We supply theatre consoles and video carts to hospitals and now need the patient cart that works with them.
It is a wheeled robot for keyhole surgery with three arms: two for instruments, one for the endoscope.

1. Build 60 a year at a works cost below €95,000 each, with dedicated tooling below €60,000 in all. The maker is a precision machine shop with an assembly hall. It can only run tools that open in one straight line.
2. The base covers no more than 900 x 1,300 mm of floor (handle and arms may overhang). Lowered, the cart passes under 2,000 mm. Mass stays below 1,000 kg.
3. One person drives it at 0.7 m/s and up a 5% ramp, with the console unplugged. The handle takes 400 N, pushed forward or leaned on.
4. It serves ports 700 to 1,050 mm above the floor and at least 550 mm ahead of the base, and stays upright on a 5° slope.
5. Each arm serves its own incision and docks to a cannula that is already in the patient.
6. The tool turns about the incision: 100° in all fore and aft, 80° to either side, and 250 mm in and out. Under full load that point moves no more than 3 mm.
7. Instruments have 8 mm shafts and a bending wrist, and work with 20 N at the tip in any direction. The endoscope weighs up to 2 kg, with a 10 mm shaft and a 22 mm clamping neck.
8. When power fails or the stop is pressed, no arm sinks. Staff can then open the instrument's jaws and wheel the cart away.
9. Supply is 220 V through an IEC 60320 C20 inlet, 1,350 VA at most, with half an hour on batteries.
10. IEC 60601-1 applies. The patient is insulated from the arms, a sterile barrier lies between arm and instrument, and outer surfaces are wiped with disinfectant.

The designer's answer:

**What the port asks of the cart**

Three loads size the arms:
- 20 N at an instrument's tip, up to 257 mm past the incision: 20 × 0.257 = 5.1 Nm about it.
- A 2 kg endoscope drawn fully back, 488 mm above the incision: 2 × 9.81 × 0.488 = 9.6 Nm.
- 20 N at the port, 600 mm from the knuckle: 12 Nm on the swivel.

The port lies far ahead of the base, so the cart is a long cantilever. Stiffness and balance matter more than strength.

**The main choices**

| Question | Taken | Rejected, and why |
|---|---|---|
| Carrying three arms over the table | one overhead boom with a turning head | three arms from the column: three cantilevers of 1.4 m side by side, each adding its own flex |
| Keeping the tool on the incision | linkage with a fixed remote centre | curved rail: a 488 mm radius through 100° is 0.85 m long, too much beside two neighbours. Coordinated joints: one fault moves the port |
| Keeping the linkage parallel | steel bands on pulleys | parallel rods: at 33° their spacing shrinks to sin 33° = 0.54 of itself |
| Setting up the arms | 12 hand-moved joints with power-off brakes | 12 more servo axes, which the cost aim rules out |
| Holding swing and swivel | small brake behind a strain wave gear | the same 1.3 Nm brake used directly: 1.3 / 0.6 = 2 N at the port |

**Column, boom and balance**

The lift travels 590 mm and the boom slides 400 mm on its saddle. I estimate 211 kg in boom, head and arms, centred 1.1 m ahead of the column, and 77 kg in the column.

- **Lift force:** 288 kg is 2.8 kN. The 32 x 5 screw drive is rated at 5 kN.
- **Lift guides:** 2.3 kNm over blocks 190 mm apart on two rails is 6 kN a block, light work for size 30, usually rated at 30 kN or more.
- **Tipping:** the castors touch the floor 650 mm ahead of the column. The overhang pulls forward with 211 × 0.45 = 95 kg·m. Base and column hold back about 325 kg·m.
- **Ballast:** two 60 mm plates weigh 226 kg and give 114 kg·m of that. Without them, a 5° slope (50 kg·m) and a person leaning 500 N on the nose (53 kg·m) would leave almost nothing.

The head turns on a crossed roller bearing. A second thin gear, sprung by four 170 N springs at 54.5 mm radius, removes play up to 37 Nm.

**Setting an arm by hand**

Each arm swings ±45°, slides 300 mm along its beam, drops 300 mm and swivels ±120°.

- **Swing:** 1.3 × 80 = 104 Nm of holding. 20 N at the longest reach, 570 + 600 mm, needs 23 Nm.
- **Swivel:** 1.3 × 50 = 65 Nm against 12 Nm. It slips at about 110 N, so an arm can be pushed clear without power.
- **Drop:** a gas spring of 173 to 210 N carries 17.3 kg (170 N), and a 400 N rod lock holds it.
- **Tilt:** the arm's moment varies from about 13 to 66 Nm with its pose, which no spring matches. This joint gets a 75 Nm actuator with a brake.

A bent lid screwed along both ledges closes each slotted beam against twist.

**Turning about the incision**

Yaw and pitch share one cartridge, used six times: a 100 W motor, brake, encoders and a 100:1 reducer rated at 28 Nm. The endoscope takes 9.6 Nm, which leaves 18 Nm for links and spar.

The bands are 11 x 0.6 mm, built from twelve 0.05 mm plies. Over a 24 mm idler one ply bends with 200,000 × 0.05 / 24 = 417 MPa; a solid 0.6 mm band would see about 4,900. An estimated 14 Nm on a 19.3 mm radius is 725 N. Half of it on top of 700 N pretension gives 1,063 / 6.6 = 161 MPa. Eccentric idlers set tension and timing.

The feed drive gives 70 N. A 2 kg tool and 20 N at the tip need 40 N, before slider and carriage.

**From motor to jaw**

The tip lies 26 mm beyond the wrist, so 20 N needs 0.52 Nm. A 12 mNm motor, geared 84:1 with 66% passed on, gives 0.67 Nm at the spool and 0.60 Nm at the wrist. At 30:1 it would be 0.22 Nm. The cable pulls 520 / 3 = 173 N; 0.6 mm tungsten rope breaks at 560 N.

The instrument clips onto a PA12 adapter whose acetal discs pass the drive through the drape. The endoscope holder and cannula clamp are acetal too. The clamp is an open saddle with a hinged jaw and a swing bolt, so it takes a placed cannula from the front.

**Pieces at sixty carts a year**

Moulding pays only where a small cover repeats. One yaw cover shape serves six times a cart, 360 a year. With the two knuckle covers that makes three injection moulds, all opening straight, with at least 1° of draft on their flat sides.

| Pieces | Material | Process and what it asks |
|---|---|---|
| Deck, ballast | mild steel S235 | flame-cut plate, drilled |
| Mast, column, boom | steel S355 | welded; guide seats milled afterwards |
| Beams, spars | aluminium 6063-T6 | extruded; constant section |
| Hubs, trolleys, links, pitch housings | aluminium 6061-T6 | milled, mostly from two sides |
| Stub axles, head gears | 42CrMo4 | turned; gears hobbed |
| Large covers | ABS | vacuum-formed, routed, painted |
| Yaw and knuckle covers | ABS | moulded in two-plate tools |
| Boom nose, mast collar, pods, tool housings | PA12 | sintered; no tool |
| Instrument shafts, spools | stainless 316 | sawn tube; turned |
| Jaws, wrist links | stainless 420 | milled, hardened to 50 HRC |
| Cannula clamp, scope holder | acetal | milled |

Wheel drives, screws, guides, bearings, reducers, motors, brakes and power supplies are bought.

**Power, stop and cables**

Two contactors in series cut the motors of lift, boom, head and arms, and the brakes close; only the tool drives have none. The wheels have a third contactor on the handle's stop button, so the cart drives without the console. A rear lever frees the wheel brakes.

A 12 mm trunk runs through column, boom and head. One 6 mm harness for each arm passes inside its joints to the driver board, and a 4 mm lead goes on to the spar. Only the endoscope's two cables hang outside.

**Building it and getting back in**

Wheels, lift and ballast go onto the deck first, then electrics and lower covers. The boom follows, then the head with its three beams, the head drive, and last the arms. For service, the foot ring and base shell lift to expose the electrics, the boom's crown comes off with two screws, and a hatch covers each arm's driver board.

**Against the brief**

- **Cost and tooling:** not costed. Hand-set joints, one shared cartridge and only three injection moulds serve them; forming moulds and two extrusion dies add to the tooling. Parts, labour and tools must be priced against the €95,000 and €60,000 before release.
- **Base:** met, 780 x 1,155 mm of the 900 x 1,300 allowed.
- **Lowered height:** met, 1,955 - 240 = about 1,715 mm, below 2,000.
- **Mass:** met by estimate, 870 kg against 1,000.
- **Speed:** met, 600°/s on a 160 mm wheel is 0.84 m/s; 0.7 is asked.
- **Ramp:** to be tested, as the margin is thin. Two wheels give 2 × 26 / 0.08 = 650 N at rated torque; 5% and an assumed 2% rolling drag need 600 N.
- **Handle:** to be tested. With 400 N on one grip the bar sees about 72 MPa at the stem's edge (6061-T4 yields at about 110; the notches at its screw holes still need a sum), but two M6 screws must hold 94 Nm of twist. At 10 kN each their friction holds only 2 × 10,000 × 0.15 × 0.014 = 42 Nm, so two fitted pins must lock the bar to the stem.
- **Port height and reach:** met. In the working stance all three ports cover 624 to 1,201 mm, more than the 700 to 1,050 asked, and the nearest is 643 mm ahead of the base, where 550 would do.
- **5° slope:** to be tested; the balance rests on estimated masses.
- **Docking to a placed cannula:** met; each arm's saddle ends 0.8 mm short of the middle of the 20 mm neck, and jaw and bolt swing 90° out of its way.
- **Tool travel:** met fore and aft (115° for 100°) and in and out (300 mm for 250). To the side the joint turns ±100°, which meets the 80° with the tool square to the yaw axis. It is missed toward both ends of pitch: at one the tool leans no more than 59° to the side, and at the other it lies within 6° of that axis and yaw hardly moves it. Any yaw and pitch pair loses side travel there, so I ask the buyer: is it enough to reach 80° with the tool within 10° of square?
- **3 mm at the incision:** missed by estimate, and to be tested. Estimates are 0.8 and 0.6 mm for the bands, 0.5 for the beam and 0.7 for the drop spline: 2.6 mm, without boom, column, guides and the gears of swing and swivel, which may well take more than the 0.4 mm left. The swing gear alone, at roughly 30,000 Nm/rad, adds 23 / 30,000 × 1,170 = 0.9 mm. Wider bands and stiffer swing and swivel gears are needed, sized by a sum from floor to port; they make the arms broader and heavier, so the gas springs, which have 3 N to spare, the tilt drives and the room between arms must be worked out again.
- **20 N at the tip:** to be tested through the whole arm; by calculation the wrist drive and the feed reach it. The shaft is 8 mm as asked, and the wrist bends ±80°.
- **2 kg endoscope:** to be tested for continuous torque with the links' own weight. The holder fits the 22 mm neck, and the cannula's 10.5 mm bore takes the 10 mm shaft.
- **Power failure:** to be tested. Brakes are there to hold the arms and the lever frees the wheels, but the brakes of tilt, lift and feed have no holding load specified yet: they must hold 66 + 12 = 78 Nm, 2.8 kN and 70 N. A hex key through the instrument's cover opens the jaws, but it turns each spool by the screw that locks its drum, and can slacken the cables with tissue still gripped. The key needs a socket in the drum itself, and a test must show that the clamped drum then turns the unpowered gearmotor. None of the changes in this list is in the model below yet, and all of them hold up its release.
- **Supply:** not shown yet; the 1,000 W supply draws about 1,100 W through a C20 inlet, which keeps within 1,350 VA only at a power factor of 0.82 or more. That must go into its specification.
- **Half an hour on batteries:** to be tested. 1,000 W takes 500 of 864 Wh, and lead cells lose capacity at that rate.
- **IEC 60601-1, insulation and barrier:** to be tested. The drape has a sealed seat only at the instrument adapters; the endoscope holder and the cannula clamps need one too.
- **Disinfectant:** to be tested; the slots under the beams are hard to wipe. A flexible strip must close each slot on both sides of the drop column and wind up on a sprung roller at each end, at the price of some drag when the arm is slid by hand. The slide's buffers now stand where the rollers must go, and have to move.

Two more weak spots stay open. Some set-up joints reach full travel only when neighbouring arms make room; the buyer has yet to say whether theatre staff can work that way. The boss on top of each drop column's inner tube passes the slide clamp by 0.5 mm, so that fit needs checking on every arm. Before release, either a sum of tolerances and bending proves that gap, or the boss's flank is cut back.

design.py (build123d, millimetres) builds the pieces and their assembly, and ends with product, the parts list, where each made piece names the folder of its shop programs. Part 1 of 7:

FILE: design.py
"""Patient cart of a three-arm laparoscopic surgical robot: base, column, boom, head, three set-up chains and three remote-centre arms."""

import functools
import math
from bisect import bisect
from collections import defaultdict
from contextlib import contextmanager
from itertools import accumulate

from build123d import *


def polar(radius, angle):
    return radius * math.cos(math.radians(angle)), radius * math.sin(math.radians(angle))


def circle_of(count, pitch_circle, first=0):
    return [polar(pitch_circle / 2, first + 360 * k / count) for k in range(count)]


def grid(us, vs):
    return [(u, v) for u in us for v in vs]


def both(value):
    return -value, value


# ---------------------------------------------------------------- sizes

# How each arm stands: beam angle, trolley from the pivot, drop, swivel, tilt, yaw, pitch, insertion
POSES = {1: (115, 381, 71, -67, 20, -47, 105, 238), 2: (84, 462, 16, -89, 26, -8, 92, 290), 3: (57, 371, 55, -116, 23, 55, 132, 226)}
SCOPE_ARM = 2

# The tools are drawn back before a set-up joint is moved; for some, the neighbours also make room by so much
MAKE_ROOM = {
    "swing 1": {"tilt 1": 40},
    "swing 2": {"drop 1": 229, "swivel 3": 80, "swing 3": -59, "swing 1": 35},
    "swing 3": {"yaw 1": 25, "slide 3": 199, "swing 2": 10},
    "swivel 1": {"drop 1": 220, "yaw 1": -53, "yaw 2": -50},
    "swivel 2": {"drop 2": 90, "swivel 3": 113, "yaw 2": 105},
    "swivel 3": {"tilt 3": 10, "drop 3": 100, "tilt 1": 40, "tilt 2": -11, "swing 3": -30},
}
TOOLS_BACK = {f"insertion {n}": -pose[-1] for n, pose in POSES.items()}

# Travel of the axes
LIFT_RANGE, REACH_RANGE, HEAD_RANGE = (-240, 350), (0, 400), (-90, 90)
SWING, SLIDE_RANGE, DROP, SWIVEL, TILT_RANGE = 45, (270, 570), 300, 120, (15, 60)
YAW, PITCH_RANGE, INSERTION = 100, (33, 148), 300
ROLL, WRIST, JAW, JAW_OPEN = 270, 80, 90, 8

# Base
BASE_HALF, BASE_FRONT, BASE_RECESS, BASE_REAR = 390, -815, -759, 340
SKIRT_Z, SKIRT_TOP, BASE_TOP, BASE_WALL, COVER_WALL = 50, 110, 440, 3.5, 3
# Rings of the shell from the skirt up; each runs from the front recess round one side to the rear: x, y, z, blend
BASE_NET = [
    [(x, y, SKIRT_TOP, blend) for x, y, blend in ((84, BASE_RECESS, 20), (142, BASE_RECESS, 18), (166, BASE_FRONT, 24), (BASE_HALF, BASE_FRONT, 105), (BASE_HALF, -380, 120), (BASE_HALF, BASE_REAR, 105), (150, BASE_REAR, 40))],
    [(84, -750, 352, 20), (146, -751, 304, 18), (171, -806, 300, 24), (380, -806, 300, 105), (380, -380, 372, 120), (379, 330, 372, 105), (150, 330, 386, 40)],
    [(80, -700, 366, 20), (150, -700, 320, 10), (176, -690, 326, 12), (215, -570, 354, 50), (268, -370, 398, 70), (275, 308, 410, 70), (140, 314, 416, 40)],
    [(56, -660, 377, 15), (104, -655, 377, 10), (122, -635, 382, 12), (166, -530, 406, 45), (232, -355, 440, 60), (240, 296, 440, 60), (120, 300, 440, 35)],
    [(40, -400, 440, 12), (84, -398, 440, 10), (116, -394, 440, 12), (165, -378, 440, 24), (206, -320, 440, 40), (212, 270, 440, 55), (106, 274, 440, 35)],
    [(30, -326, 440, 12), (62, -324, 440, 10), (90, -314, 440, 12), (130, -296, 440, 22), (168, -264, 440, 38), (174, 234, 440, 52), (88, 238, 440, 35)],
]
BASE_BLENDS = [0, 42, 22, 20, 16, 0]
WELL = [(70, -341, 60), (198, -285, 22), (198, 261, 50)]  # the opening round the shroud
DECK_Z, DECK, BALLAST = 173, 30, 60
DECK_TOP = DECK_Z + DECK
WHEEL_AT, WHEEL_D, WHEEL_BOLTS = (305, 190), 160, grid(both(30), both(70))
GEARMOTOR_X, WHEEL_CABLE, LIFT_CABLE = 222, (205, 52), (50, -290)
DECK_CABLES = [LIFT_CABLE, *grid(both(WHEEL_CABLE[0]), WHEEL_CABLE[1:])]
CASTOR_AT, CASTOR_D, CASTOR_TRAIL, CASTOR_BOLTS = (265, -690), 125, 40, grid(both(40), both(30))
BALLAST_BOLTS = grid(both(125), (-520, -160, 60))
SKIRT_SCREWS = grid(both(125), (-400, 230))
SHELL_POSTS = grid(both(209), (115,)) + grid(both(150), (-320,))
STOP_BOARD, STOP_BOARD_AT, STOP_BOARD_HOLES = (100, 70), (-290, 140), grid(both(44), both(29))
STOP_PLUGS = {"24 V": (41, -19), "contactor 1": (41, -3), "contactor 2": (41, 15), "handle": (19, -27), "console": (-12, -27), "controller": (0, 27), "travel": (-43, -14)}
PANEL_AT, PANEL_SCREWS, PANEL_WINDOW = (215, 322), grid(both(55), (-20,)), (150, 60)
INLET_X, MAINS_SWITCH_X, POWER_SWITCH_X, LINK_X, SOCKET_Z = -48, -7, 24, 57, 45
FAN_PANEL_AT, FAN, FANS, FAN_SCREWS = (-PANEL_AT[0], PANEL_AT[1]), (60, 25), grid(both(34), (SOCKET_Z,)), [(-25, -25), (25, 25)]
RELEASE_AT, RELEASE_SCREWS, RELEASE_CABLES = (0, 312), grid(both(52), (0,)), grid(both(100), (313,))
EARTH_AT, PANEL_EARTH, DECK_HOLE = (165, 255), (72, 18), 38
# Bought electrics on the deck: what it is, grams, width, length, height and places
ELECTRICS = {
    "Drive supply": ("medical power supply 220 V to 36 V 1000 W", 2400, (295, 127, 41), [(0, -665)]),
    "Logic supply": ("medical DC converter 36 V to 24 V 300 W", 900, (190, 110, 30), [(0, -535)]),
    "Controller": ("fanless real-time Ethernet controller 24 V 40 W, with three CAN master ports, each ended with 120 ohm", 1900, (200, 130, 55), [(0, -400)]),
    "Tool supply": ("medical DC converter 36 V to 24 V 300 W, in a short case", 700, (130, 75, 35), [(-280, -600)]),
    "Charger": ("change-over unit 36 V 60 A with fuses, a 3 A battery charger and an output relay for a remote on/off switch, under 1 mA when off", 900, (150, 90, 40), [(0, -230)]),
    "Fuse block": ("fused distribution unit 60 A: 36 V ways of 10, 25 and 30 A, 24 V ways of 2, 3 and 10 A, and one of 15 A on a rail of its own", 450, (100, 70, 40), [(280, -600)]),
    "Servo drive": ("two-axis servo drive 36 V 30 A with brake outputs and safe torque off", 800, (120, 100, 45), [(280, -470), (-280, -470)]),
    "Battery": ("sealed lead battery pack 36 V 12 Ah in a steel tray, with fuse", 11500, (155, 360, 105), [(278, -160), (-278, -160)]),  # three standard 12 V blocks, 151 x 98 x 101
    "Contactor": ("DC contactor 48 V 60 A with mirror contact, coil 24 V 3 W", 350, (45, 55, 65), [(300, 95), (300, 165), (-300, 62)]),
}

# Profile rails by size: rail width and height, height over the block, block width and length, block holes along and across, their thread
GUIDES = {12: (12, 8, 13, 27, 35, 15, 20, 3), 15: (15, 12.5, 24, 34, 40, 0, 26, 4), 25: (23, 20, 36, 48, 92, 35, 35, 6), 30: (28, 26, 45, 60, 98, 40, 40, 8)}
BUFFER_D, BUFFER_H, FINGER_GAP = 20, 20, 25

# Mast, column and shroud
COLUMN, COLUMN_WALL, COLUMN_CORNER, COLUMN_Z, COLUMN_TOP = (150, 200), 8, 16, 535, 1713
MAST, MAST_WALL, MAST_CORNER, MAST_FACE, MAST_TOP, MAST_FOOT = (160, 80), 10, 15, 163, 1190, 25
RAIL_SEAT, SADDLE_SEAT = 2, 1  # milled into the weldments after stress relief; a seat's edge is its rail's datum
MAST_BOLTS = grid(both(108), (145, 210, 275))
LIFT_RAIL_X, LIFT_RAIL_Z, LIFT_BLOCKS = 42, (270, 1165), (570, 760)
LIFT_RAIL_SCREWS = (310, 470, 630, 870, 950, 1110)
LIFT_STOPS = [(14, LIFT_BLOCKS[k] + LIFT_RANGE[k] + (GUIDES[30][4] + BUFFER_D) * (k - 0.5)) for k in (0, 1)]
COLUMN_BOLTS = grid(both(LIFT_RAIL_X), (570, 665, 760))
CARRIER, COLUMN_FLOOR, LEAD = 20, 15, 5
LIFT_NUT_BOLTS, THRUST_BOLTS, GEARBOX_BOLTS = circle_of(4, 65, 45), grid(both(38), both(38)), grid(both(52), both(22))
LIFT_SCREW_END, LIFT_STOP, LIFT_STOP_RING, LIFT_STOP_WASHER = 945, 48, 12, 8  # the stop on the screw's end: its diameter, and the thickness of ring and washer
HARNESS_UP, HARNESS_HOLE = (45, -65), 28
SHROUD_ROWS = [(240, 204, -390, -328), (830, 177, -228, -186), (1249, 130, -114, -90)]  # height, half width, front, front corner
SHROUD_REAR, SHROUD_SEAM, SHROUD_LEAN, SHROUD_TIES = 258.8, -225, 16, [(130, 0.15), (590, 0.25)]
SHROUD_DRAFT = 0.035  # rear and top fall away from the seam between the sides
SHROUD = Pos(0, SHROUD_SEAM, BASE_TOP) * Rot(-SHROUD_LEAN, 0, 0)
SHROUD_SCREWS = (520, 1080)
COLLAR, COLLAR_Z, COLLAR_TOP = (186, 240), 1195, 1309
COLLAR_SCREWS, COLLAR_TAB = grid(both(45), (MAST_FACE + MAST_WALL / 2,)), (8, COLLAR_Z + 10)
HANDLE_Z, HANDLE_Y, HANDLE_HALF, HANDLE_END, HANDLE_D, HANDLE_BEND = 885, 335, 172, 570, 28, 70
STEM, STEM_BOLTS, BAR_BOLTS, BAR_SLEEVE = (90, 50), grid(both(33), both(14)), both(18), (10, 25)
STOP_BUTTON_Y, STEM_POCKET, STEM_ROOF, STEM_LID_SCREWS = 38, (22, 20.5, 58), 4, grid(both(9), (65,))
STEM_SPACER, STOP_LEAD, STOP_LEAD_OUT = (18, 17), 7, (195, 270)  # the stem stands clear of the shroud; the stop button's lead runs beside the seam

# Boom; heights count from the seats under its floor plate
BOOM_Z, BOOM_FLOOR, BOOM_SIDE_X, BOOM_SIDE = 1768, 15 - RAIL_SEAT, 80, 8
BOOM_NOSE, NOSE_BEVEL, BOOM_TAIL, HOOD_ENDS, HOOD_SEAM, BELLY = -1700, 10, 276, (-1672, 106), 40, -63
TROUGH_ROWS = [(-1700, 102, 88, 66), (-1400, 113, 96, 60), (-800, 135, 114, 38), (-350, 150, 120, 34), (130, 146, 118, 34)]  # y, half width at seam and belly, blend
CROWN_ROWS = [(-1700, 102, 56, 78), (-1400, 113, 94, 123), (-650, 141, 148, 182), (-350, 150, 154, 187), (-100, 149, 138, 168), (130, 146, 98, 126)]  # y, half width, shoulder, ridge
BOOM_SLOPE = math.degrees(math.atan2(CROWN_ROWS[2][3] - CROWN_ROWS[1][3], CROWN_ROWS[2][0] - CROWN_ROWS[1][0]))
RIDGE = Pos(0, CROWN_ROWS[1][0], CROWN_ROWS[1][3]) * Rot(BOOM_SLOPE, 0, 0)
CROWN_SCREWS, CROWN_POST, BOOM_TOP = grid((0,), (250, 550)), 50, 6
TROUGH_SCREWS = [(0, -1300), (0, -980), (-55, -700), (55, -700)]
NOSE_SCREWS, TAIL_SCREWS, TAIL_POST, TAIL_DRAFT = grid(both(10), (-1647,)), grid(both(25), (192,)), 57, 0.035
SADDLE, SADDLE_HALF = 20, 176
REACH_RAIL_X, REACH_RAIL_Y, REACH_BLOCKS = 62, (-580, 200), both(130)
REACH_RAIL_SCREWS = (-534, -414, -294, -234, -54, 66, 186)
REACH_STOPS = [(84, SADDLE_HALF + BUFFER_D / 2), (84, -SADDLE_HALF - REACH_RANGE[1] - BUFFER_D / 2)]
REACH_SCREW_Z, REACH_BRACKET_Y, NUT_BLOCK = -24, -640, 40
REACH_BRACKET_BOLTS, REACH_MOTOR_SCREWS = grid(both(25), (-15, -60)), grid(both(16), both(16))
NUT_BLOCK_BOLTS, REACH_NUT_SCREWS = grid(both(28), (-22,)), grid(both(23.5), (0,))
NUT_LANE, REACH_END_STOP = 39, (-27, -SADDLE_HALF + 9.5)  # half the width of the way that is milled for the nut block; the screw head that stops it behind the buffer
REACH_BEARING, LOCK_NUT = (15, 35, 16), (15, 25, 5)  # thread, outside and width of a KM2 nut
COUPLING_Z, COUPLING_SCREWS = -REACH_BEARING[2] - LOCK_NUT[2] - 1, (14, 44)
HARNESS_X, TERMINALS_Y, NODE_X, NODE_SCREWS, TONGUE_TOP = 24, -560, 140, grid((0,), both(19)), 50
BOOM_DRIVE, BOOM_DRIVE_AT, SAFETY_PAD, SAFETY_PAD_Z = (100, 60, 35), (-24, -330), (116, 50, 6), 1684
HEAD_Y, MODULE, GEAR_TEETH, PINION_TEETH, GEAR_Z, PINION_Z, BACKLASH = -1562, 2, 68, 18, (14.5, 34.5), (14, 39), 0.15  # gearing
LASH_GEAR, LASH_HUB, LASH_RING, LASH_SCREWS = 4, 76, (88, 2.5), circle_of(4, 68, 45)
LASH_R, LASH_ANGLES, LASH_POCKET, LASH_PEG, LASH_PEG_Y = 54.5, range(0, 360, 90), (11.2, 25, 8.2), (6, 12), 8.3
LASH_SPRING, LASH_TOP = (8, 1.6, 18, 22), GEAR_Z[1] + LASH_GEAR + 0.1  # outside, wire, fitted and free length
LASH_WIND, LASH_PIN, LASH_PIN_HOLES = 5, 5, circle_of(4, 112, 45)  # degrees from slack springs to teeth in line; the holes for pin spanner and setting pin
PINION_SEAT, PINION_KEY = 17, (5, 10.8)  # the key's width, and its depth from the axis
PINION_Y = HEAD_Y + MODULE * (GEAR_TEETH + PINION_TEETH) / 2
SLEW, SLEW_INNER, SLEW_OUTER = (80, 165, 22), circle_of(8, 97, 22.5), circle_of(8, 152, 22.5)
ACTUATOR_SCREWS, ACTUATOR_BOLTS, ACTUATOR_Z = circle_of(4, 76, 45), grid(both(60), (0, 42)), 47

# Head and beams; heights count from the beams' underside
BEAM_Z, HEAD_TOP, HEAD_SEAM, HEAD_BELLY, HEAD_FACE, HEAD_BACK, HEAD_NOTCH = 1601, 101, 33, -39, -138, -112, -15
PIVOTS = {1: (-151, 132, 137), 2: (0, 184, 90), 3: (151, 132, 43)}  # x, y and the middle of the swing
LOBE, HEAD_PLATE, HUB_GAP = 66, 20, 2
NECK_D, NECK_BORE, NECK_BOLTS, CORE_BOLTS = 112, 60, circle_of(6, 86), [(-50, -72), (50, -72), (-70, 82), (70, 82)]
HEAD_SHELL_SCREWS, FACE_SCREWS = [(-95, 30), (95, 30), (0, 118)], grid(both(18), (-86,))
CORE_DOWEL, CORE_DOWELS = (12, 32), grid(both(74), (54,))  # they take the beams' moments as shear, and keep the stub axles in line
HEAD_TERMINALS_X = 35
LIGHT_RING, LIGHT_WIDTH = [(56, 73), (38, -18)], 9
LAMP_BOARD, LAMP_Z, LAMP_Y, LAMP_HOLES = (116, 104), 27, -124, grid(both(24), (0,))
BEAM, BEAM_HALF, BEAM_SIDE, BEAM_CAP, BEAM_FLOOR, BEAM_WALL, HUB_END, CAP_START = 692, 61, 65, 93, 8, 4, 100, 72
BUTTONS, BUTTON_D, TICKS, HUB_REBATE = grid((189, 620), (36,)), 22, range(SLIDE_RANGE[0], SLIDE_RANGE[1] + 1, 30), (2, 10)
TONGUE, END_BLOCK, BEAM_SLOT, CHANNEL_Z = 178, 30, (199, 641, -23, 23), 16.5
HUB_BOLTS, END_BOLTS, CAP_SCREWS = grid((120, 162), both(30)), grid((680,), both(30)), [(110, -25), (110, 25), (655, 0)]
LEDGE, BEAM_LID, BEAM_LID_X, BEAM_LID_HALF = (49, 58), 2.5, (86, 678), (43, 57)  # the ledge's inner edge and underside; the lid's crown and flanges
BEAM_LID_SCREWS = grid(range(93, 670, 72), both(53))
SLIDE_RAIL_Y, SLIDE_RAIL_X, SLIDE_BLOCKS, SLIDE_RAIL_SCREWS, POST_END = 39, (190, 650), both(52), (210, 330, 450, 510, 630), 68
SLIDE_STOPS = [(SLIDE_RANGE[0] - POST_END - BUFFER_D / 2, 0), (SLIDE_RANGE[1] + POST_END + BUFFER_D / 2, 0)]
CLAMP_SCREWS, CLAMP_LEAD, POST_SCREWS = grid(both(12), (3,)), (-20, -31), grid(both(58), both(11))

# The pivot that serves swing and tilt
GEAR_25, GEAR_25_CUP, GEAR_25_BOLTS = (85, 17), 65, 75  # a flat strain wave gear set of size 25: outside and length, its cup, and its circular spline's bolt circle
PIVOT_BEARING, PIVOT_BORE, PIVOT_LID, AXLE_OUT = (35, 55, 10), GEAR_25[0], 104, 4
AXLE_SCREWS, LID_SCREWS, BRAKE_SCREWS = circle_of(4, 25, 45), circle_of(8, 94, 22.5), circle_of(8, GEAR_25_BOLTS)
STOP_R, STOP_PIN = 42, 8
AXLE_SEAT, AXLE_SHOULDER, AXLE_DOWELS, SHIM, SWING_AXLE = 41, 3, circle_of(2, 25, 90), 0.3, 21
TILT_GEAR, TILT_MOTOR_D, TILT_SCREWS = 23, 66, circle_of(12, GEAR_25_BOLTS, 90)[:10]  # the stop groove takes the place of two

# Drop column; the moving part counts from the knuckle's centre
OUTER_TUBE, OUTER_Z, INNER_TUBE, INNER_Z, KNUCKLE_UP = (86, 81), (-320, -7), (80, 74), (122, 453), -461
BRIDGE_Z, BRIDGE_HALF, TROLLEY_TOP, SPLINE_D, SPLINE_NUT, SPLINE_PIN_Z, HARNESS_DOWN = 60, 21, 83, 25, (37, 60), 70, (24, 19)
GAS_X, SPLINE_X, LOCK_X, LINER = -26.8, 1.5, 29.5, (83, 15)
GAS_SPRING, GAS_STUD, GAS_NUT_Z = (19, 6, 355), (5, 12), 66  # body, rod and the body's length
WIRE_AT, DROP_ENCODER, DROP_ENCODER_SCREWS = (25, -22), (30, 18), grid((12, 34), (76,))
WING_Z, WING, COLUMN_HEAD_Z, ROD_LOCK, PLUG_CAP = BEAM_FLOOR + GUIDES[15][2], 10, (-22, -2), (8, 18, 45), 3
BOSS_TOP, BOSS_HALF, NUT_KEY, NUT_KEY_AT = BRIDGE_Z - KNUCKLE_UP - PLUG_CAP, 21.5, (6, 21, 24), 125  # the key's width, reach and length
PLUG_CAP_SCREWS, HARNESS_CLIP = grid((-22,), both(15)) + grid((20,), both(11.5)), (-8, 28)
SPLINE_END = BRIDGE_Z - PLUG_CAP - SPLINE_NUT[1] - DROP
TUBE_BORE, TUBE_SEATS = 73, (12.5, 20)  # as drawn, and the lengths that are bored out
COLLAR_END, COLLAR_LIP, COLLAR_COVER_SCREWS = -66, (82, 62, 3), grid(both(54), both(36))
COLLAR_ROWS = [(13, 101, 63, 44), (-17, 99, 61, 44), (-23, 77, 57, 44), (COLLAR_END, 74.5, 54.5, 42), (COLLAR_END, 64, 44, 30)]  # z, half length, half width, blend
SWIVEL_BEARING, SWIVEL_Z, SWIVEL_BRAKE_Z, SWIVEL_STOP_R, SWIVEL_PIN = (30, 47, 9), (72, 134), (102, 131), 31, 6
SWIVEL_BEARING_Z, SWIVEL_LEAD_Z, SEAM_RING_Z = (74, 93), 87, (95, 120)
GEAR_20, GEAR_20_CUP, GEAR_20_RING, SWIVEL_BRAKE_D = (70, 14), 52, 6, 56  # a flat strain wave gear set of size 20: outside and length, its cup, and its circular spline's width
SWIVEL_RING_Z = (SWIVEL_BRAKE_Z[0] + GEAR_20[1] - GEAR_20_RING, SWIVEL_BRAKE_Z[0] + GEAR_20[1])
SWIVEL_BOLTS, SWIVEL_BRAKE_SCREWS, SWIVEL_HUB_SCREWS, SWIVEL_DOWELS = circle_of(4, 42, 45), circle_of(12, 62, 5), [polar(11, a) for a in (60, 120, 240, 300)], circle_of(2, 22)
TUBE_SCREWS = {"swivel": (128, range(20, 360, 60)), "plug": (443, (20, 90, 142, 218, 270, 340))}  # level and angles

# Knuckle
KNUCKLE_R, KNUCKLE_HALF, KNUCKLE_NECK, DRUM, DRUM_FLAT = 64, 75, 95, 84, 48
CHEEK_Y, CHEEK, FORK_Z, CHEEK_BOLTS, KNUCKLE_SCREWS = 43, 14, (53, 65), grid((-22, 0, 22), (59,)), grid(both(22), (-14,))
CHEEK_DOWELS = grid(both(11), (59,))  # in the cheek that takes the tilt's torque
KNUCKLE_BUTTON, SEAM_GAP, MOULD_DRAFT = (-10, 44), 0.15, 1

# Drive cartridge of yaw and pitch; z counts from the reducer's front
CARTRIDGE_D, CARTRIDGE, REDUCER, OUTPUT_Z, RATIO = 70, 67, 20, 5, 100
FRONT_SCREWS, TIE_SCREWS, OUTPUT_SCREWS, OUTPUT_DOWEL = circle_of(6, 62), circle_of(6, 62, 30), circle_of(6, 32), [polar(20, 30)]
ROTOR_BEARING, ROTOR_BEARING_Z, MOTOR_BRAKE_SCREWS, WIRE_TUBE = (15, 24, 5), (-26, -48), circle_of(2, 38, 90), (10, 8.5)
MOTOR_LEAD, MOTOR_PLUG, ROTOR_FLAT = -24.3, (-22, 0, -62.5), 6.8
MOTOR_END, STATOR, BRAKE_Z, ENCODER_Z = -43, (55, 34, 15), (-57, -49), (-61, -57)
ROTOR_END, PILOT, CUP_BORE, TIE_DOWEL, DOWEL_SEAT = -59, (56, 2), 52, [polar(31, 60)], 4.5

# Yaw link and parallelogram
PITCH_X, LINK_1, LINK_2, SPAR_OFFSET = 350, 215, 250, 98
SPAR_LEAN = math.degrees(math.asin(SPAR_OFFSET / LINK_1))
LUG_Z = LINK_1 * math.cos(math.radians(SPAR_LEAN))
YAW_FACE, YAW_FLANGE, BARREL_R, BARREL_HALF, NECK_HALF = 130, 8, 42, 38, 36
NECK_X = YAW_FACE + OUTPUT_Z + CARTRIDGE + YAW_FLANGE
POST_BOLTS, YAW_BOLTS, YAW_COVER_SCREWS = circle_of(4, 58, 45), grid(both(26), both(31)), grid((NECK_X + 9,), both(14))
YAW_DOWELS, POST_FLANGE = circle_of(2, 62), 11
YAW_COVER_ROWS = [(53, 39, 39), (128, 39, 39), (192, 47, 22), (226, 46, 18)]  # x, half width, corner radius
REDUCER_Z, TRUNNION_SCREWS = BARREL_HALF + 1 - OUTPUT_Z, circle_of(4, 77, 45)
DRIVER_BOARD, DRIVER_AT, DRIVER_HOLES, HATCH_SCREWS = (70, 54), (-84, 14), grid(both(29), both(21)), grid((-112, -56), both(34))
DRIVER_PLUGS = {"36 V": (-19, -22), "bus": (-5, -22), "carriage": (12, -22), "yaw": (-16, 22), "pitch": (1, 22), "feed": (18, 22)}
DRIVER_PLUGS |= {"yaw encoder": (-31, 11.5), "pitch encoder": (31, 11.5), "feed encoder": (31.5, 0.5), "clutch": (-31, 1.5)}
BAR_Y, BAR, BAR_FLOOR, LID, BAR_ENDS, BAR_LID_SCREWS = 39, 20.5, 8, 3.5, (31, 26), grid((29, LINK_1 - 29), (0,))
PAD, PAD_AT = (46, 22), (13, LINK_1 - 13)
WEB_AT, WEB_ANGLE, WEB_LENGTH, WEB, WEB_SCREWS = (122, 2), 13, 120, 10, (-38, 30)
KNEE, LINK_HALF, LINK_ENDS, FORK_HALF, BELT_FLOOR = (175, 26), 35, (27, 23), 11.5, 19.5
KNEE_ANGLE = math.degrees(math.atan2(KNEE[1], KNEE[0]))
IDLER, THROW, BAR_IDLERS, LINK_IDLERS = (15, 24, 12), 1.5, [(66, -11.5), (LINK_1 - 66, 10.5)], [(132, 10.5), (175, 34)]
LINK_LID_SCREWS, LINK_COVER_SCREWS = [(40, 6), (216, 15)], grid((8, 80, 150), (-11,))
PULLEY_D, PULLEY, BELT, ANCHOR = 38, 11, (11, 0.6), (4, 3.5)  # the anchor's width and depth
MID_PITCH = sum(PITCH_RANGE) / 2
LINK_BEARING, FAR_BEARING, TRUNNION_BEARING = (25, 37, 7), (15, 28, 7), (40, 52, 7)  # beside a band, away from it, and on the pitch axis
CIRCLIP, CIRCLIP_GROOVE, CIRCLIP_Z = (18.7, 1), (14.3, 1.1), -2 * BELT_FLOOR - 0.5  # DIN 471 for a 15 mm shaft: outside and thickness, its groove, and its place on the spar's axle
HUB_SCREWS, HUB_DOWELS, CROSS_PIN, LUG_WAY = circle_of(4, 22, 45), circle_of(2, 22, 90), (4, 30), 7.5

# Spar, carriage and instrument; z counts up the tool's axis, from the remote centre for spar and cannula, from the carriage's top for carriage and instrument
SPAR_BACK, SPAR_FRONT, SPAR_HALF, SPAR_Z, SPAR_NOSE, SPAR_CAP = -72, -30, 24, (70, 490), 14, 12
SPAR_FLOOR, FEED_X, FEED_LEAD, SLIDER, SLIDER_TOP, MOUNT_Z = -66, -44, 4, 36, 398, (421, 429)
SPAR_END_SCREWS, CLUTCH_X, LUG_SCREWS, LUG_CABLE = grid((-57.5,), both(17.5)), -54, grid((0,), both(10)), (9, 22.5)
FEED_RAIL_Z, FEED_RAIL_SCREWS, MOUNT_SCREWS = (75, 420), (85, 135, 235, 335, 410), grid(both(8), (425,))
SLIDER_SCREWS, FEED_NUT_SCREWS, FEED_MOTOR_SCREWS, STRIP_SCREWS = grid(both(18), (0, -13)), grid((FEED_X,), both(10.5)), grid((FEED_X,), both(8.5)), grid(both(11), (425,))
SPAR_SEAM, LAMP, SPAR_LAMPS, POD_LAMPS = (-48, 0.8, 0.5), (5, 2), grid(both(10), (112,)), grid((-12, -2), (-35,))
STRIP, CLAMP_BOLTS, CANNULA_NECK, CANNULA_TIP = (30, 2), grid(both(7), (63,)), 20, -45
CLAMP_Z, CLAMP_GAP, CLAMP_EAR, CLAMP_OPEN = (SPAR_Z[0] - SPAR_NOSE, SPAR_Z[0]), 0.8, 9, 90
JAW_HINGE, BOLT_HINGE, JAW_TONGUE, BARREL_NUT = (-8, -17), (-8, 17), (9, 6), 8
CARRIAGE_UP, CARRIAGE_BACK, CARRIAGE_HALF, CARRIAGE, PODS = 90, -24, 38, 28, 88
DRIVES, TOOL_MOTOR_Z, TOOL_BEARING, TOOL_BEARING_Z = grid((-11, 12), both(25)), -22, (8, 16, 5), -17
BAR_PINS, DISC_PINS = [polar(5.2, a) for a in (10, 170)], [polar(4, a) for a in both(80)]  # off the diameter, so that they catch one way only
SINK, DRIVE_BAR, BAR_PIN_Z, BAR_PIN = 2, 6.5, -4, (2, 1.8)  # how far bar and disc give under an instrument that is not yet caught
BACK_SCREWS, PEGS, PEG, POD_SCREWS = grid(both(10), (-7, -21)), [(-19, -5), (19.5, 12)], 4, grid((0.5,), both(17))
CARRIAGE_BOARD, CARRIAGE_BOARD_Z, CARRIAGE_BOARD_HOLES, FLAT_CABLE = (30, 38), -50, [(-11, -15), (11, 15)], (18, -62)
MOTOR_SHAFT, MOTOR_FLAT, DISC_PIN, EYELET = 4, 1.5, (3.2, 1.6), (12, 8.05, 2)
CAPSTAN_Z, CAPSTAN_TOP, CAPSTAN_RIM, BARB = (14, 18.4), 20, 16, 0.8
TOOL_CABLE, SPOOL_D, CAPSTAN_D, WRIST_D, JAW_D = 0.6, 6, 12, 5.4, 5.6  # and the drums that it winds on
SPOOL_SEATS, SPOOL_TURNS, SPOOL_ANCHOR, JOURNAL = {"roll": 17.5, "wrist": 28.5}, (3.5, 3.5), 3.7, (8, 34.5, 38.5)  # where the two drums of a spool meet; their lengths
GUIDE_PULLEY, GUIDE_Z, SPLAY, BLOCK_Z, BLOCK_POSTS = (9, 7.6, 1.5), 27, 24, (20.6, 24.6, 29.5), grid(both(12), (0,))
GUIDE_DROPS = {(-11, 25): (-1.8, 1.1, 90 + SPLAY), (12, -25): (0.6, -1.8, SPLAY - 90), (12, 25): (1.8, 1.1, 90 - SPLAY)}  # by spool: where its pair goes down the shaft, and from which way
BLOCK_PEGS, BLOCK_PEG = [(0, 14), (-3, -13)], 6
CRIMP, CRIMP_Z, JAW_LANE, JAW_RIM = 1.2, -3.15, (1.1, 2), 6.6
WRIST_PIN, PIN_HEAD, IDLER_PIN_Z, CLEVIS_SLOT, CLEVIS_Z = 2.5, 0.3, 4.9, (2.8, 10.5), (13, 19)
WRIST_HUB, WRIST_WASHER, WRIST_IDLER, WRIST_EAR = 1, (6.2, 0.18), (4.7, 3.6, 0.15, 0.78), 3.1  # an idler's flange, drum, flange width and width
IDLER_Y, WRIST_BRIDGE, HORN = (1.22, 2.01), (-5.8, -4.2), 2  # the inner and the outer idler; the radius over which a cable crosses to its jaw
SEAL_LANES = {"wrist": (1.8, 0), "outer": (0, 1.4), "inner": (-1.2, 0.8)}  # each once more, half a turn on
DRIVE_SPRING = (9.8, 0.5, -TOOL_BEARING_Z - TOOL_BEARING[2] - DRIVE_BAR, 10)  # outside, wire, fitted and free length
ADAPTER, TOOL_BASE, TOOL_TOP, TOOL_SCREWS = 5, 11, 42, [(-19, 10), (20, -11)]
ADAPTER_FLOOR, DISC_FLANGE, APRON, APRON_END = 1, (16.2, 3, 4), 1.6, -CARRIAGE - 3
SHAFT, SCOPE, WRIST_Z, JAW_Z, JAW_LENGTH = (8, 6.6), 10, -419, 10, 16
SCOPE_BODY, SCOPE_RING, SCOPE_TIP, HOOK = 32, (22, 44), -370, (4, 14, 16)

TIGHT, OVERSIZE, BOND = 0.02, 0.03, 0.02  # on the diameter: the interference of a press fit and of a stop pin, and the gap for retaining compound
WHITE, DARK, GREY, BLACK = "#e8e8e2 paint", "#45484d paint", "#767a80 paint", "#17171a plastic"
ALUMINIUM, STEEL, STAINLESS, SHAFT_STEEL = "aluminium 6061-T6", "structural steel S355", "stainless steel 316", "alloy steel 42CrMo4"

# ---------------------------------------------------------------- features

CUT, CENTRE = Mode.SUBTRACT, [(0, 0)]
WAYS = {sign + axis: Vector(*(int(sign + "1") * (axis == other) for other in "XYZ")) for sign in "+-" for axis in "XYZ"}
PITCH = {2: 0.4, 2.5: 0.45, 3: 0.5, 4: 0.7, 5: 0.8, 6: 1, 8: 1.25, 10: 1.5, 12: 1.75, 15: 1, 22: 1}
CLEAR = {2: 2.4, 2.5: 2.9, 3: 3.4, 4: 4.5, 5: 5.5, 6: 6.6, 8: 9, 10: 11, 12: 13.5}
HEAD = {2: 3.8, 2.5: 4.5, 3: 5.5, 4: 7, 5: 8.5, 6: 10, 8: 13, 10: 16, 12: 18}
PIECES, FEATURES = {}, []


def piece(name=None, **entry):
    """Enters a piece in the product's list, builds it once, and keeps its holes, cuts and turned profile for the programs."""

    def enter(function):
        @functools.cache
        def build():
            first = len(FEATURES)
            part = function()
            build.features = FEATURES[first:]
            return part

        build.name = name or function.__name__[5:].replace("_", " ").capitalize()
        PIECES[build.name] = entry if "bought" in entry else {"folder": build.name.lower().replace(" ", "_"), **entry}
        return build

    return enter


def made(material, finish, **more):
    return piece(material=material, finish=finish, **more)


def bought(what, grams=None, finish="steel", material="steel C45", name=None, **more):
    return piece(name, bought=what, material=material, finish=finish, **({"grams": grams} if grams else {}), **more)


def spot(axis, level, u, v):
    """The point at that level on an axis; u and v are the other two of x, y and z."""
    point = [u, v]
    point.insert("XYZ".index(axis[-1]), level)
    return Vector(*point)


def joined(arcs):
    """A face bounded by arcs (start, middle, end) or corners (one point), with straight lines between them."""
    edges = []
    for arc, after in zip(arcs, arcs[1:] + arcs[:1]):
        if len(arc) == 3:
            edges.append(Edge.make_three_point_arc(*arc))
        if (after[0] - arc[-1]).length > 1e-6:
            edges.append(Edge.make_line(arc[-1], after[0]))
    return Face(Wire(edges))


def outline(corners):
    """A polygon of corners (u, v) or (u, v, radius)."""
    points, arcs = [Vector(c[0], c[1]) for c in corners], []
    for k, (corner, here) in enumerate(zip(corners, points)):
        if len(corner) < 3 or not corner[2]:
            arcs.append([here])
            continue
        back, on = (points[k - 1] - here).normalized(), (points[(k + 1) % len(points)] - here).normalized()
        half = math.acos(back.dot(on)) / 2
        leg, rise = corner[2] / math.tan(half), corner[2] / math.sin(half) - corner[2]
        arcs.append([here + back * leg, here + (back + on).normalized() * rise, here + on * leg])
    return joined(arcs)


def wrap_arcs(circles, grow=0):
    circles = [(Vector(u, v), r + grow) for u, v, r in circles]
    leave = [math.degrees(math.atan2((b - a).Y, (b - a).X) - math.acos((r - s) / (b - a).length)) for (a, r), (b, s) in zip(circles, circles[1:] + circles[:1])]
    arcs = []
    for k, (centre, r) in enumerate(circles):
        turn = (leave[k] - leave[k - 1]) % 360 - 360 * (r < 0)
        arcs.append([centre + Vector(*polar(r, leave[k - 1] + turn * share)) for share in (0, 0.5, 1)])
    return arcs


def wrap(circles, grow=0):
    """The outline that a belt takes anticlockwise round circles (u, v, radius); a negative radius is hollow."""
    return joined(wrap_arcs(circles, grow))


def mirrored(half):
    return list(half) + [(-c[0], *c[1:]) for c in reversed(half)]


def rectangle(u0, u1, v0, v1, radius=0):
    return outline([(u0, v0, radius), (u1, v0, radius), (u1, v1, radius), (u0, v1, radius)])


def filleted(face, radius):
    """With its outside corners rounded; a negative radius rounds the inside ones."""
    return Face(face.face().outer_wire().offset_2d(-radius).offset_2d(radius))


def disc(diameter, u=0, v=0):
    return Pos(u, v) * Face(Wire.make_circle(diameter / 2))


def slot(start, end, width):
    return wrap([(*start, width / 2), (*end, width / 2)])


def stop_groove(radius, first, last, pin):
    """The arc in which a stop pin runs; the pin meets its ends at the two angles."""
    half, slack = pin / 2 + 0.3, math.degrees(0.3 / radius)
    first, last = first + slack, last - slack
    along = lambda r, *angles: [Vector(*polar(r, a)) for a in angles]
    tip = lambda angle, way: Vector(*polar(radius, angle)) + Vector(*polar(half, angle + 90 * way))
    outer, inner = along(radius + half, first, (first + last) / 2, last), along(radius - half, last, (first + last) / 2, first)
    return joined([outer, [outer[2], tip(last, 1), inner[0]], inner, [inner[2], tip(first, -1), outer[0]]])


def gear_outline(teeth):
    """Involute teeth of 20 degrees, the first on +x."""
    pitch = MODULE * teeth / 2
    base, root, tip = pitch * math.cos(math.radians(20)), pitch - 1.25 * MODULE, pitch + MODULE
    involute = lambda r: math.degrees(math.tan(a := math.acos(min(base / r, 1))) - a)
    half = lambda r: 90 / teeth - math.degrees(BACKLASH / 2 / pitch) + involute(pitch) - involute(r)
    foot, arcs = max(base, root + 0.4 * MODULE), []
    for k in range(teeth):
        at = lambda r, side, wider=0: Vector(*polar(r, 360 * k / teeth + side * (half(max(r, foot)) + math.degrees(wider / r))))
        for side in (-1, 1):
            fillet = [at(root, side, 0.3 * MODULE), at(root + 0.12 * MODULE, side, 0.1 * MODULE), at(foot, side)]
            flank = [at(foot, side), at((foot + tip) / 2, side), at(tip, side)]
            arcs += [fillet, flank] if side < 0 else [flank[::-1], fillet[::-1]]
    return joined(arcs)


def prism(axis, start, end, *faces, mode=Mode.ADD):
    """Extrudes sketches along an axis."""
    plane = Pos(spot(axis, start, 0, 0)) * {"X": Plane.YZ, "Y": Plane.XZ, "Z": Plane.XY}[axis].location
    faces = [plane * face for face in faces]
    if mode == CUT:
        FEATURES.append(dict(kind="cut", axis=axis, span=(start, end), faces=faces))
    return extrude(faces, end - start, WAYS["+" + axis], mode=mode)


def block(x0, x1, y0, y1, z0, z1, radius=0, mode=Mode.ADD):
    return prism("Z", z0, z1, rectangle(x0, x1, y0, y1, radius), mode=mode)


def rim(part, axis, level):
    """The outer edges of the faces that lie at a level."""
    lying = part.faces().filter_by(GeomType.PLANE).filter_by(getattr(Axis, axis))
    return [e for f in lying if abs(f.center().dot(WAYS["+" + axis]) - level) < 1e-4 for e in f.outer_wire().edges()]


def turned(start, outside, bore=(), chamfer=0.4):
    """Revolves steps (diameter, up to z) about z, with lead-in chamfers on their corners."""

    def side(steps):
        levels = [start, *(z for _, z in steps)]
        return [Vector(d / 2, z) for (d, _), span in zip(steps, zip(levels, levels[1:])) for z in span]

    corners = side(outside) + side(bore or [(0, outside[-1][1])])[::-1]
    profile = []
    for before, here, after in zip(corners[-1:] + corners, corners, corners[1:] + corners[:1]):
        size = min(chamfer, (before - here).length / 3, (after - here).length / 3)
        sharp = here.X == 0 or size < 0.1 or (here - before).cross(after - here).Z <= 0
        profile += [here] if sharp else [here + (other - here).normalized() * size for other in (before, after)]
    FEATURES.append(dict(kind="turned", profile=[(p.X, p.Y) for p in profile]))
    revolve(Plane.XZ.location * Face(Wire.make_polygon(profile)), Axis.Z)


def ring(outer, inner, z0, z1):
    turned(z0, [(outer, z1)], [(inner, z1)], chamfer=0)


def holes(kind, d, face, level, points, depth, through=True, **more):
    """Holes that enter at a face; a slanted face is given as its outward vector, with points in space."""
    out = WAYS[face] if isinstance(face, str) else face
    core = d - PITCH[d] if kind == "tapped" else d
    steps = [(d / 2, 0), (d / 2, depth)]
    if "sink" in more:
        steps[:1] = [(more["sink"] / 2, 0), (d / 2, (more["sink"] - d) / 2)]
    if "recess" in more:
        steps[:1] = [(more["recess"][0] / 2 + more.get("draft", 0) * more["recess"][1], 0), (more["recess"][0] / 2, more["recess"][1]), (d / 2, more["recess"][1])]
    if kind == "tapped" and not through:
        steps += [(core / 2, depth), (core / 2, depth + 2 * PITCH[d])]
    tip = steps[-1][1] + (0 if through or kind == "bored" else core / 2 * math.tan(math.radians(90 - more.get("point", 140) / 2)))
    section = Face(Wire.make_polygon([(r, 0, -z) for r, z in [(0, 0), *steps, (0, tip)]]))
    places = [spot(face, level, *p) if isinstance(face, str) else p for p in points]
    cutter = Solid.revolve(section, 360, Axis.Z)
    add([Plane(p, z_dir=out).location * cutter for p in places], mode=CUT)
    FEATURES.extend(dict(kind=kind, d=d, at=tuple(p), out=tuple(out), depth=depth, through=through, **more) for p in places)


drilled, reamed, bored = (functools.partial(holes, kind) for kind in ("drilled", "reamed", "bored"))


def socket_bore(d, face, level, points, depth):
    """A blind bore with a lead-in."""
    bored(d, face, level, points, depth, through=False, sink=d + 1)


def tapped(size, face, level, points, depth, through=False):
    holes("tapped", size, face, level, points, depth, through)


def clearance(size, face, level, points, depth):
    drilled(CLEAR[size], face, level, points, depth)


def countersunk(size, face, level, points, depth):
    drilled(CLEAR[size], face, level, points, depth, sink=round(2.24 * size, 2))


def counterbored(size, face, level, points, depth, seat, **more):
    drilled(CLEAR[size], face, level, points, depth, recess=(math.ceil(HEAD[size] + 0.5), seat), **more)


cored = functools.partial(counterbored, draft=math.tan(math.radians(MOULD_DRAFT)))


def eased(corners, blends, closed):
    """Control points that round each corner over its blend."""
    points = []
    for k, (here, blend) in enumerate(zip(corners, blends)):
        if not closed and k in (0, len(corners) - 1):
            points.append(here)
            continue
        back, on = ((other - here) * min(blend / (other - here).length, 0.45) for other in (corners[k - 1], corners[(k + 1) % len(corners)]))
        points += [here + back, here + back * 0.42, here + on * 0.42, here + on]
    return points


def along_spline(points, t):
    """The cubic B-spline over control points, t spans from its start."""
    k = min(int(t), len(points) - 4)
    t -= k
    return (points[k] * (1 - t) ** 3 + points[k + 1] * (3 * t**3 - 6 * t * t + 4) + points[k + 2] * (3 * t + 3 * t * t - 3 * t**3 + 1) + points[k + 3] * t**3) / 6


def section(half):
    """Control points of a section that is symmetric about x = 0, from corners (x, y, z, blend)."""
    whole = mirrored(half)
    return eased([Vector(c[:3]) for c in whole], [c[3] for c in whole], True)


def evenly(rings, count):
    """Rings of points at even steps: a loft through uneven ones would bulge."""
    run = [0, *accumulate(sum((q - p).length for p, q in zip(a, b)) for a, b in zip(rings, rings[1:]))]
    spots = [(min(bisect(run, s := run[-1] * i / (count - 1)), len(run) - 1) - 1, s) for i in range(count)]
    return [[p + (q - p) * ((s - run[k]) / (run[k + 1] - run[k])) for p, q in zip(rings[k], rings[k + 1])] for k, s in spots]


def inside(rings, wall):
    """The rings one wall further in; the first and the last stay flat."""
    around, last = len(rings[0]), len(rings) - 1
    normal = lambda i, k: tangent(rings[i], k).cross(rings[min(i + 1, last)][k] - rings[max(i - 1, 0)][k]).normalized()
    middle = sum(rings[1], Vector()) / around
    inward = -math.copysign(wall, sum(normal(1, k).dot(p - middle) for k, p in enumerate(rings[1])))
    inner = [[p + normal(i, k) * inward for k, p in enumerate(r)] for i, r in enumerate(rings)]
    for i in (0, last):
        across = (rings[i][around // 3] - rings[i][0]).cross(rings[i][2 * around // 3] - rings[i][0]).normalized()
        level = rings[i][0].dot(across) + wall * round(sum((q - p).dot(across) for p, q in zip(rings[i], inner[i])) / around / wall)
        inner[i] = [p + across * (level - p.dot(across)) for p in inner[i]]
    return inner


def skin(sections, blends, wall=0, count=44):
    """A smooth body lofted through sections and blended at each; with a wall, the room inside it."""
    loops = [[along_spline(s + s[:3], k) for k in range(len(s))] for s in sections]
    rails = [[r[0] * 2 - r[1], *r, r[-1] * 2 - r[-2]] for r in (eased(list(rail), blends, False) for rail in zip(*loops))]
    rings = [[along_spline(r, k / 6) for r in rails] for k in range(6 * len(rails[0]) - 17)]
    return Solid.make_loft([closed_spline(r) for r in evenly(inside(rings, wall) if wall else rings, count)])


def tangent(points, k):
    """Of the closed spline through points."""
    return sum(((points[(k + j) % len(points)] - points[k - j]) * (math.sqrt(3) - 2) ** j * -3 for j in range(1, 8)), Vector())


def closed_spline(points):
    return Wire([Edge.make_spline(points, periodic=True, parameters=list(range(len(points) + 1)))])

def shell(body, wall, x0, x1, y0, y1, z0, z1):
    """The wall of a skin, trimmed to a box."""
    outer, inner = body(0).faces(), body(wall).faces()
    faces = [*outer[:-2], *inner[:-2]]
    for end, floor in zip(outer[-2:], inner[-2:]):
        is_open = abs((floor.center() - end.center()).dot(end.normal_at())) < wall / 2
        faces += [Face(end.outer_wire(), [floor.outer_wire()])] if is_open else [end, floor]
    add(Solid(Shell(faces)) & Solid.make_box(x1 - x0, y1 - y0, z1 - z0, Plane((x0, y0, z0))))


# ---------------------------------------------------------------- standard parts

# Screws from M6 up are of class 10.9, smaller ones A2-70; all but those of covers and boards get a medium threadlocker.
# A round seat that is listed as glued gets a retaining compound that lets go with heat. Standoffs are ordered to length.


@functools.cache
def screw(kind, size, length):
    standard = {"Screw": "ISO4762", "Flat screw": "ISO10642", "Button screw": "ISO7380", "Set screw": "ISO4026"}[kind]

    @piece(f"{kind} M{size}x{length}", bought=f"{standard} M{size}x{length}", finish="stainless steel" if size < 6 else "zinc steel")
    def make_screw():
        r = size / 2
        head = {
            "Screw": [(r, 0), (HEAD[size] / 2, 0), (HEAD[size] / 2, size), (0, size)],
            "Flat screw": [(r, -1.24 * r), (2.24 * r, 0), (0, 0)],
            "Button screw": [(r, 0), (1.9 * r, 0), (1.7 * r, 0.45 * r), (0.8 * r, 1.1 * r), (0, 1.1 * r)],
            "Set screw": [(r, 0), (0, 0)],
        }[kind]
        with BuildPart() as part:
            revolve(Plane.XZ.location * outline([(0, -length), (r, -length), *head]), Axis.Z)
        return part.part

    return make_screw


@functools.cache
def dowel(size, length, kind="Dowel"):
    standard = {"Dowel": "ISO2338", "Stop pin": "hardened oversize dowel pin", "Grooved pin": "stainless grooved pin ISO 8740"}[kind]

    @piece(f"{kind} {size}x{length}", bought=f"{standard} {size}x{length}", **({"material": "bearing steel 100Cr6"} if kind == "Stop pin" else {}))
    def make_dowel():
        with BuildPart() as part:
            prism("Z", 0, length, disc(size + OVERSIZE * (kind == "Stop pin")))
        return part.part

    return make_dowel


def plain_ring(name, what, outer, inner, z0, z1, grams=None, finish="steel", material="steel C45"):
    @bought(what, grams, finish, material, name)
    def make_ring():
        with BuildPart() as part:
            ring(outer, inner, z0, z1)
        return part.part

    return make_ring


@functools.cache
def hex_nut(size):
    corners, high = {4: (8.08, 3.2), 5: (9.24, 4.7)}[size]

    @piece(f"Nut M{size}", bought=f"ISO4032 M{size}", finish="stainless steel")
    def make_nut():
        with BuildPart() as part:
            prism("Z", 0, high, outline(circle_of(6, corners)))
            prism("Z", 0, high, disc(size), mode=CUT)
        return part.part

    return make_nut


@functools.cache
def grommet(hole, lead):
    @bought(f"split cable grommet for a {hole} mm hole and a {lead} mm cable", None, "black rubber", "rubber EPDM", f"Grommet {hole}")
    def make_grommet():
        with BuildPart() as part:
            turned(-8, [(1.04 * hole, 0), (hole + 5, 1.5)], [(lead, 1.5)])
        return part.part

    return make_grommet


@functools.cache
def bearing(number, sizes, kind="BEARING"):
    """The outer and the inner ring."""
    bore, outside, width = sizes
    race, what = round(bore + 0.32 * (outside - bore), 1), f"{kind} {number}"
    return [plain_ring(f"Bearing {number} {which}", what, *ds, 0, width, material="bearing steel 100Cr6") for which, ds in (("outer", (outside, race + 0.1)), ("inner", (race, bore)))]


def stud(size, length, z=0):
    FEATURES.append(dict(kind="stud", d=size, at=(0, 0, z), out=(0, 0, 1), depth=length))
    prism("Z", z - length, z, disc(size))


@functools.cache
def standoff(size, length):
    @bought(f"hexagon standoff M{size} x {length}, male and female", finish="zinc steel", name=f"Standoff M{size}x{length}")
    def make_standoff():
        with BuildPart() as part:
            prism("Z", 0, length, outline(circle_of(6, 2.1 * size)))
            stud(size, 1.5 * size)
            tapped(size, "+Z", length, [(0, 0)], min(2.5 * size, length - 2.5))
        return part.part

    return make_standoff


@bought("polyurethane buffer 20 x 20 with M6 stud", 12, BLACK, "TPU")
def make_buffer():
    with BuildPart() as part:
        prism("Z", 0, BUFFER_H, disc(BUFFER_D))
        stud(6, 7)
    return part.part


SLIDE_GUIDE = "linear guide size 15, with magnetic scale and a power-off clamp 24 V 300 N that carries its read head"


@functools.cache
def guide(name, size, span, screws, from_behind):
    """A profile rail along x and its block, with end wipers."""
    width, height, top, wide, long, along, across, thread = GUIDES[size]
    what = SLIDE_GUIDE if size == 15 else f"linear guide size {size}"

    @bought(what, name=f"{name} rail")
    def make_rail():
        waist = [(width / 2, 0), (width / 2, 0.45 * height), (0.42 * width, 0.6 * height), (width / 2, 0.75 * height), (width / 2, height)]
        with BuildPart() as part:
            prism("X", *span, outline(mirrored(waist)))
            if from_behind:
                tapped(thread, "-Z", 0, grid(screws, (0,)), 0.7 * height)
            else:
                counterbored(thread, "+Z", height, grid(screws, (0,)), height, thread + 2)
        return part.part

    @bought(what, name=f"{name} block")
    def make_block():
        with BuildPart() as part:
            block(*both(long / 2), *both(wide / 2), 0.2 * top, top)
            block(*both(long / 2), *both(width / 2 + 0.05), 0, height + 0.05, mode=CUT)
            tapped(thread, "+Z", top, block_holes(size), 1.5 * thread)
        return part.part

    return make_rail, make_block


def block_holes(size, u=0, v=0, swap=False):
    along, across = GUIDES[size][5:7]
    return [(u + b, v + a) if swap else (u + a, v + b) for a in sorted(set(both(along / 2))) for b in both(across / 2)]


def push_button(name, what, diameter, depth, finish):
    @bought(what, 6, finish, "PC", name)
    def make_button():
        with BuildPart() as part:
            turned(-depth, [(diameter - 3, 0), (diameter, 1.5)], chamfer=0.5)
            prism("Z", 1, 1.5, disc(diameter - 7), mode=CUT)
            prism("Z", 1, 1.5, disc(diameter - 9))
        return part.part

    return make_button


# Each is sealed and held in its hole by an adhesive gasket.
make_beam_button = push_button("Beam button", "flat piezo push button 19 mm 24 V with red ring", BUTTON_D, BEAM_WALL, "#7a2428 plastic")
make_knuckle_button = push_button("Knuckle button", "flat piezo push button 12 mm 24 V", 15, 4, "stainless steel")
make_clutch_button = push_button("Clutch button", "flat push button 19 mm 24 V with lamp", 22, 8, "#2c2e31 plastic")


def flush_lamp(colour, finish):
    @bought(f"flush LED lamp 5 x 2, {colour}, 24 V 10 mA, on a flexible lead", 0.2, finish, "PC", f"{colour.capitalize()} lamp")
    def make_lamp():
        with BuildPart() as part:
            prism("Z", -LAMP[1], 0, disc(LAMP[0]))
        return part.part

    return make_lamp


make_blue_lamp, make_green_lamp = flush_lamp("blue", "#5a5cf0 plastic"), flush_lamp("green", "#58d878 plastic")


# ---------------------------------------------------------------- base


def tray(plan, rim_z, floor_z, radius, wall):
    """A formed tray with 3 degrees of draft from its rim to its floor; with a wall, the room inside it."""
    way = math.copysign(1, floor_z - rim_z)
    edge = plan.outer_wire().offset_2d(15 * math.tan(math.radians(3)) - wall)
    body = Solid.extrude_taper(Pos(0, 0, rim_z - 15 * way) * Face(edge), (0, 0, floor_z - rim_z + way * (15 - wall)), 3)
    return body.fillet(radius - wall, rim(body, "Z", floor_z - way * wall))


@functools.cache
def base_body(wall):
    return skin([section(r) for r in BASE_NET], BASE_BLENDS, wall, 52)


@functools.cache
def skirt_body(wall):
    plan = outline(mirrored([(142, BASE_RECESS, 20), (166, BASE_FRONT, 28), (BASE_HALF, BASE_FRONT, 92), (BASE_HALF, BASE_REAR, 92)]))
    return tray(plan, SKIRT_TOP, SKIRT_Z, 12, wall)


@made("ABS", WHITE)
def make_base_shell():
    with BuildPart() as part:
        shell(base_body, BASE_WALL, -400, 400, -830, 350, 0, 450)
        prism("Z", BASE_TOP - 10, BASE_TOP + 1, outline(mirrored(WELL)), mode=CUT)
        window = rectangle(*both(PANEL_WINDOW[0] / 2), *both(PANEL_WINDOW[1] / 2), 8)
        prism("Y", BASE_REAR - 15, BASE_REAR + 1, *(Pos(x, DECK_TOP + SOCKET_Z) * window for x in (*both(PANEL_AT[0]), RELEASE_AT[0])), mode=CUT)
        clearance(4, "+Z", BASE_TOP + 0.5, SHELL_POSTS, BASE_WALL + 1)
    return part.part


@made("ABS", GREY)
def make_skirt():
    x, y = WHEEL_AT
    with BuildPart() as part:
        add(skirt_body(0).cut(skirt_body(COVER_WALL)))
        block(-400, 400, -830, 350, 0, SKIRT_TOP - 0.3, mode=Mode.INTERSECT)
        wells = [disc(208, side * CASTOR_AT[0], CASTOR_AT[1]) for side in (-1, 1)] + [rectangle(*sorted((side * 178, side * 340)), y - 260, y + 90, 20) for side in (-1, 1)]
        prism("Z", SKIRT_Z, SKIRT_Z + 6, *wells, mode=CUT)
        clearance(6, "-Z", SKIRT_Z, SKIRT_SCREWS, COVER_WALL)
    return part.part


@made("ABS", DARK)
def make_foot_ring():
    with BuildPart() as part:
        prism("Z", 0, 12, outline(mirrored([(76, -363, 82), (220, -300, 60), (220, 281, 70)])))
        fillet(rim(part, "Z", 12), 8)
        prism("Z", 0, 12, outline(mirrored(WELL)), mode=CUT)
        drilled(8.5, "-Z", 0, SHELL_POSTS, 3, through=False)  # over the screw heads
    return part.part


def moved(points, u, v):
    return [(u + a, v + b) for a, b in points]


def ears(size):
    return grid(both(size[0] / 2 + 7), (0,))


@made("mild steel S235", DARK)
def make_deck():
    under = [p for side in (-1, 1) for p in moved(CASTOR_BOLTS, side * CASTOR_AT[0], CASTOR_AT[1]) + moved(WHEEL_BOLTS, side * GEARMOTOR_X, WHEEL_AT[1] - 30)]
    boxes = [p for _, _, size, places in ELECTRICS.values() for place in places for p in moved(ears(size), *place)]
    with BuildPart() as part:
        prism("Z", 0, DECK, outline(mirrored([(185, -742, 10), (205, -785, 10), (372, -785, 80), (372, 326, 80)])))
        prism("Z", 0, DECK, disc(44), *(disc(DECK_HOLE, *p) for p in [(0, MAST_FACE + MAST[1] / 2), *DECK_CABLES]), mode=CUT)
        clearance(12, "+Z", DECK, BALLAST_BOLTS, DECK)
        drilled(8, "+Z", DECK, RELEASE_CABLES, DECK)
        tapped(12, "+Z", DECK, MAST_BOLTS, DECK, True)
        tapped(8, "+Z", DECK, THRUST_BOLTS, 18)
        tapped(8, "-Z", 0, under + GEARBOX_BOLTS, 18)
        tapped(4, "+Z", DECK, boxes + SHELL_POSTS + moved(PANEL_SCREWS, *PANEL_AT) + moved(PANEL_SCREWS, *FAN_PANEL_AT) + moved(RELEASE_SCREWS, *RELEASE_AT) + [EARTH_AT], 10)
        tapped(3, "+Z", DECK, moved(STOP_BOARD_HOLES, *STOP_BOARD_AT), 7)
    return part.part


def ballast_plate():
    block(-170, 170, -580, 300, 0, BALLAST, 30)
    block(-75, 75, -320, 75, 0, BALLAST, 20, CUT)


@made("mild steel S235", DARK)
def make_upper_ballast():
    with BuildPart() as part:
        ballast_plate()
        clearance(12, "+Z", BALLAST, BALLAST_BOLTS, BALLAST)
    return part.part


@made("mild steel S235", DARK)
def make_lower_ballast():
    with BuildPart() as part:
        ballast_plate()
        tapped(12, "+Z", BALLAST, BALLAST_BOLTS, 26)
        tapped(6, "-Z", 0, SKIRT_SCREWS, 14)
    return part.part


CASTOR, WHEEL_DRIVE = "swivel castor 125 mm, polyurethane tyre, 400 kg", "right-angle servo gearmotor 36 V 300 W 30:1 with spring brake (90 Nm at the wheel), release lever and encoder"


@bought(CASTOR, 800, "zinc steel")
def make_castor_plate():
    with BuildPart() as part:
        block(-52, 52, -42, 42, -6, 0, 8)
        prism("Z", -22, -6, disc(70))
        prism("Z", -30, -22, disc(20))
        clearance(8, "-Z", -6, CASTOR_BOLTS, 6)
    return part.part


@bought(CASTOR, 500, "zinc steel")
def make_castor_fork():
    axle = CASTOR_D / 2 - DECK_Z
    with BuildPart() as part:
        prism("Z", -30, -22.1, disc(72))
        for x in (-29, 24):
            prism("X", x, x + 5, outline([(-22, -29), (CASTOR_TRAIL - 14, axle - 14, 8), (CASTOR_TRAIL + 14, axle - 14, 8), (CASTOR_TRAIL + 14, axle + 20), (22, -29)]))
        prism("X", -29, 29, disc(14, CASTOR_TRAIL, axle))
        prism("Z", -30, -22, disc(20.1), mode=CUT)
    return part.part


@bought(CASTOR, 1300, "#3a3c40 plastic", "TPU")
def make_castor_wheel():
    with BuildPart() as part:
        turned(-23.8, [(40, -20), (CASTOR_D, 20), (40, 23.8)], [(14.1, 23.8)], 4)
    return part.part
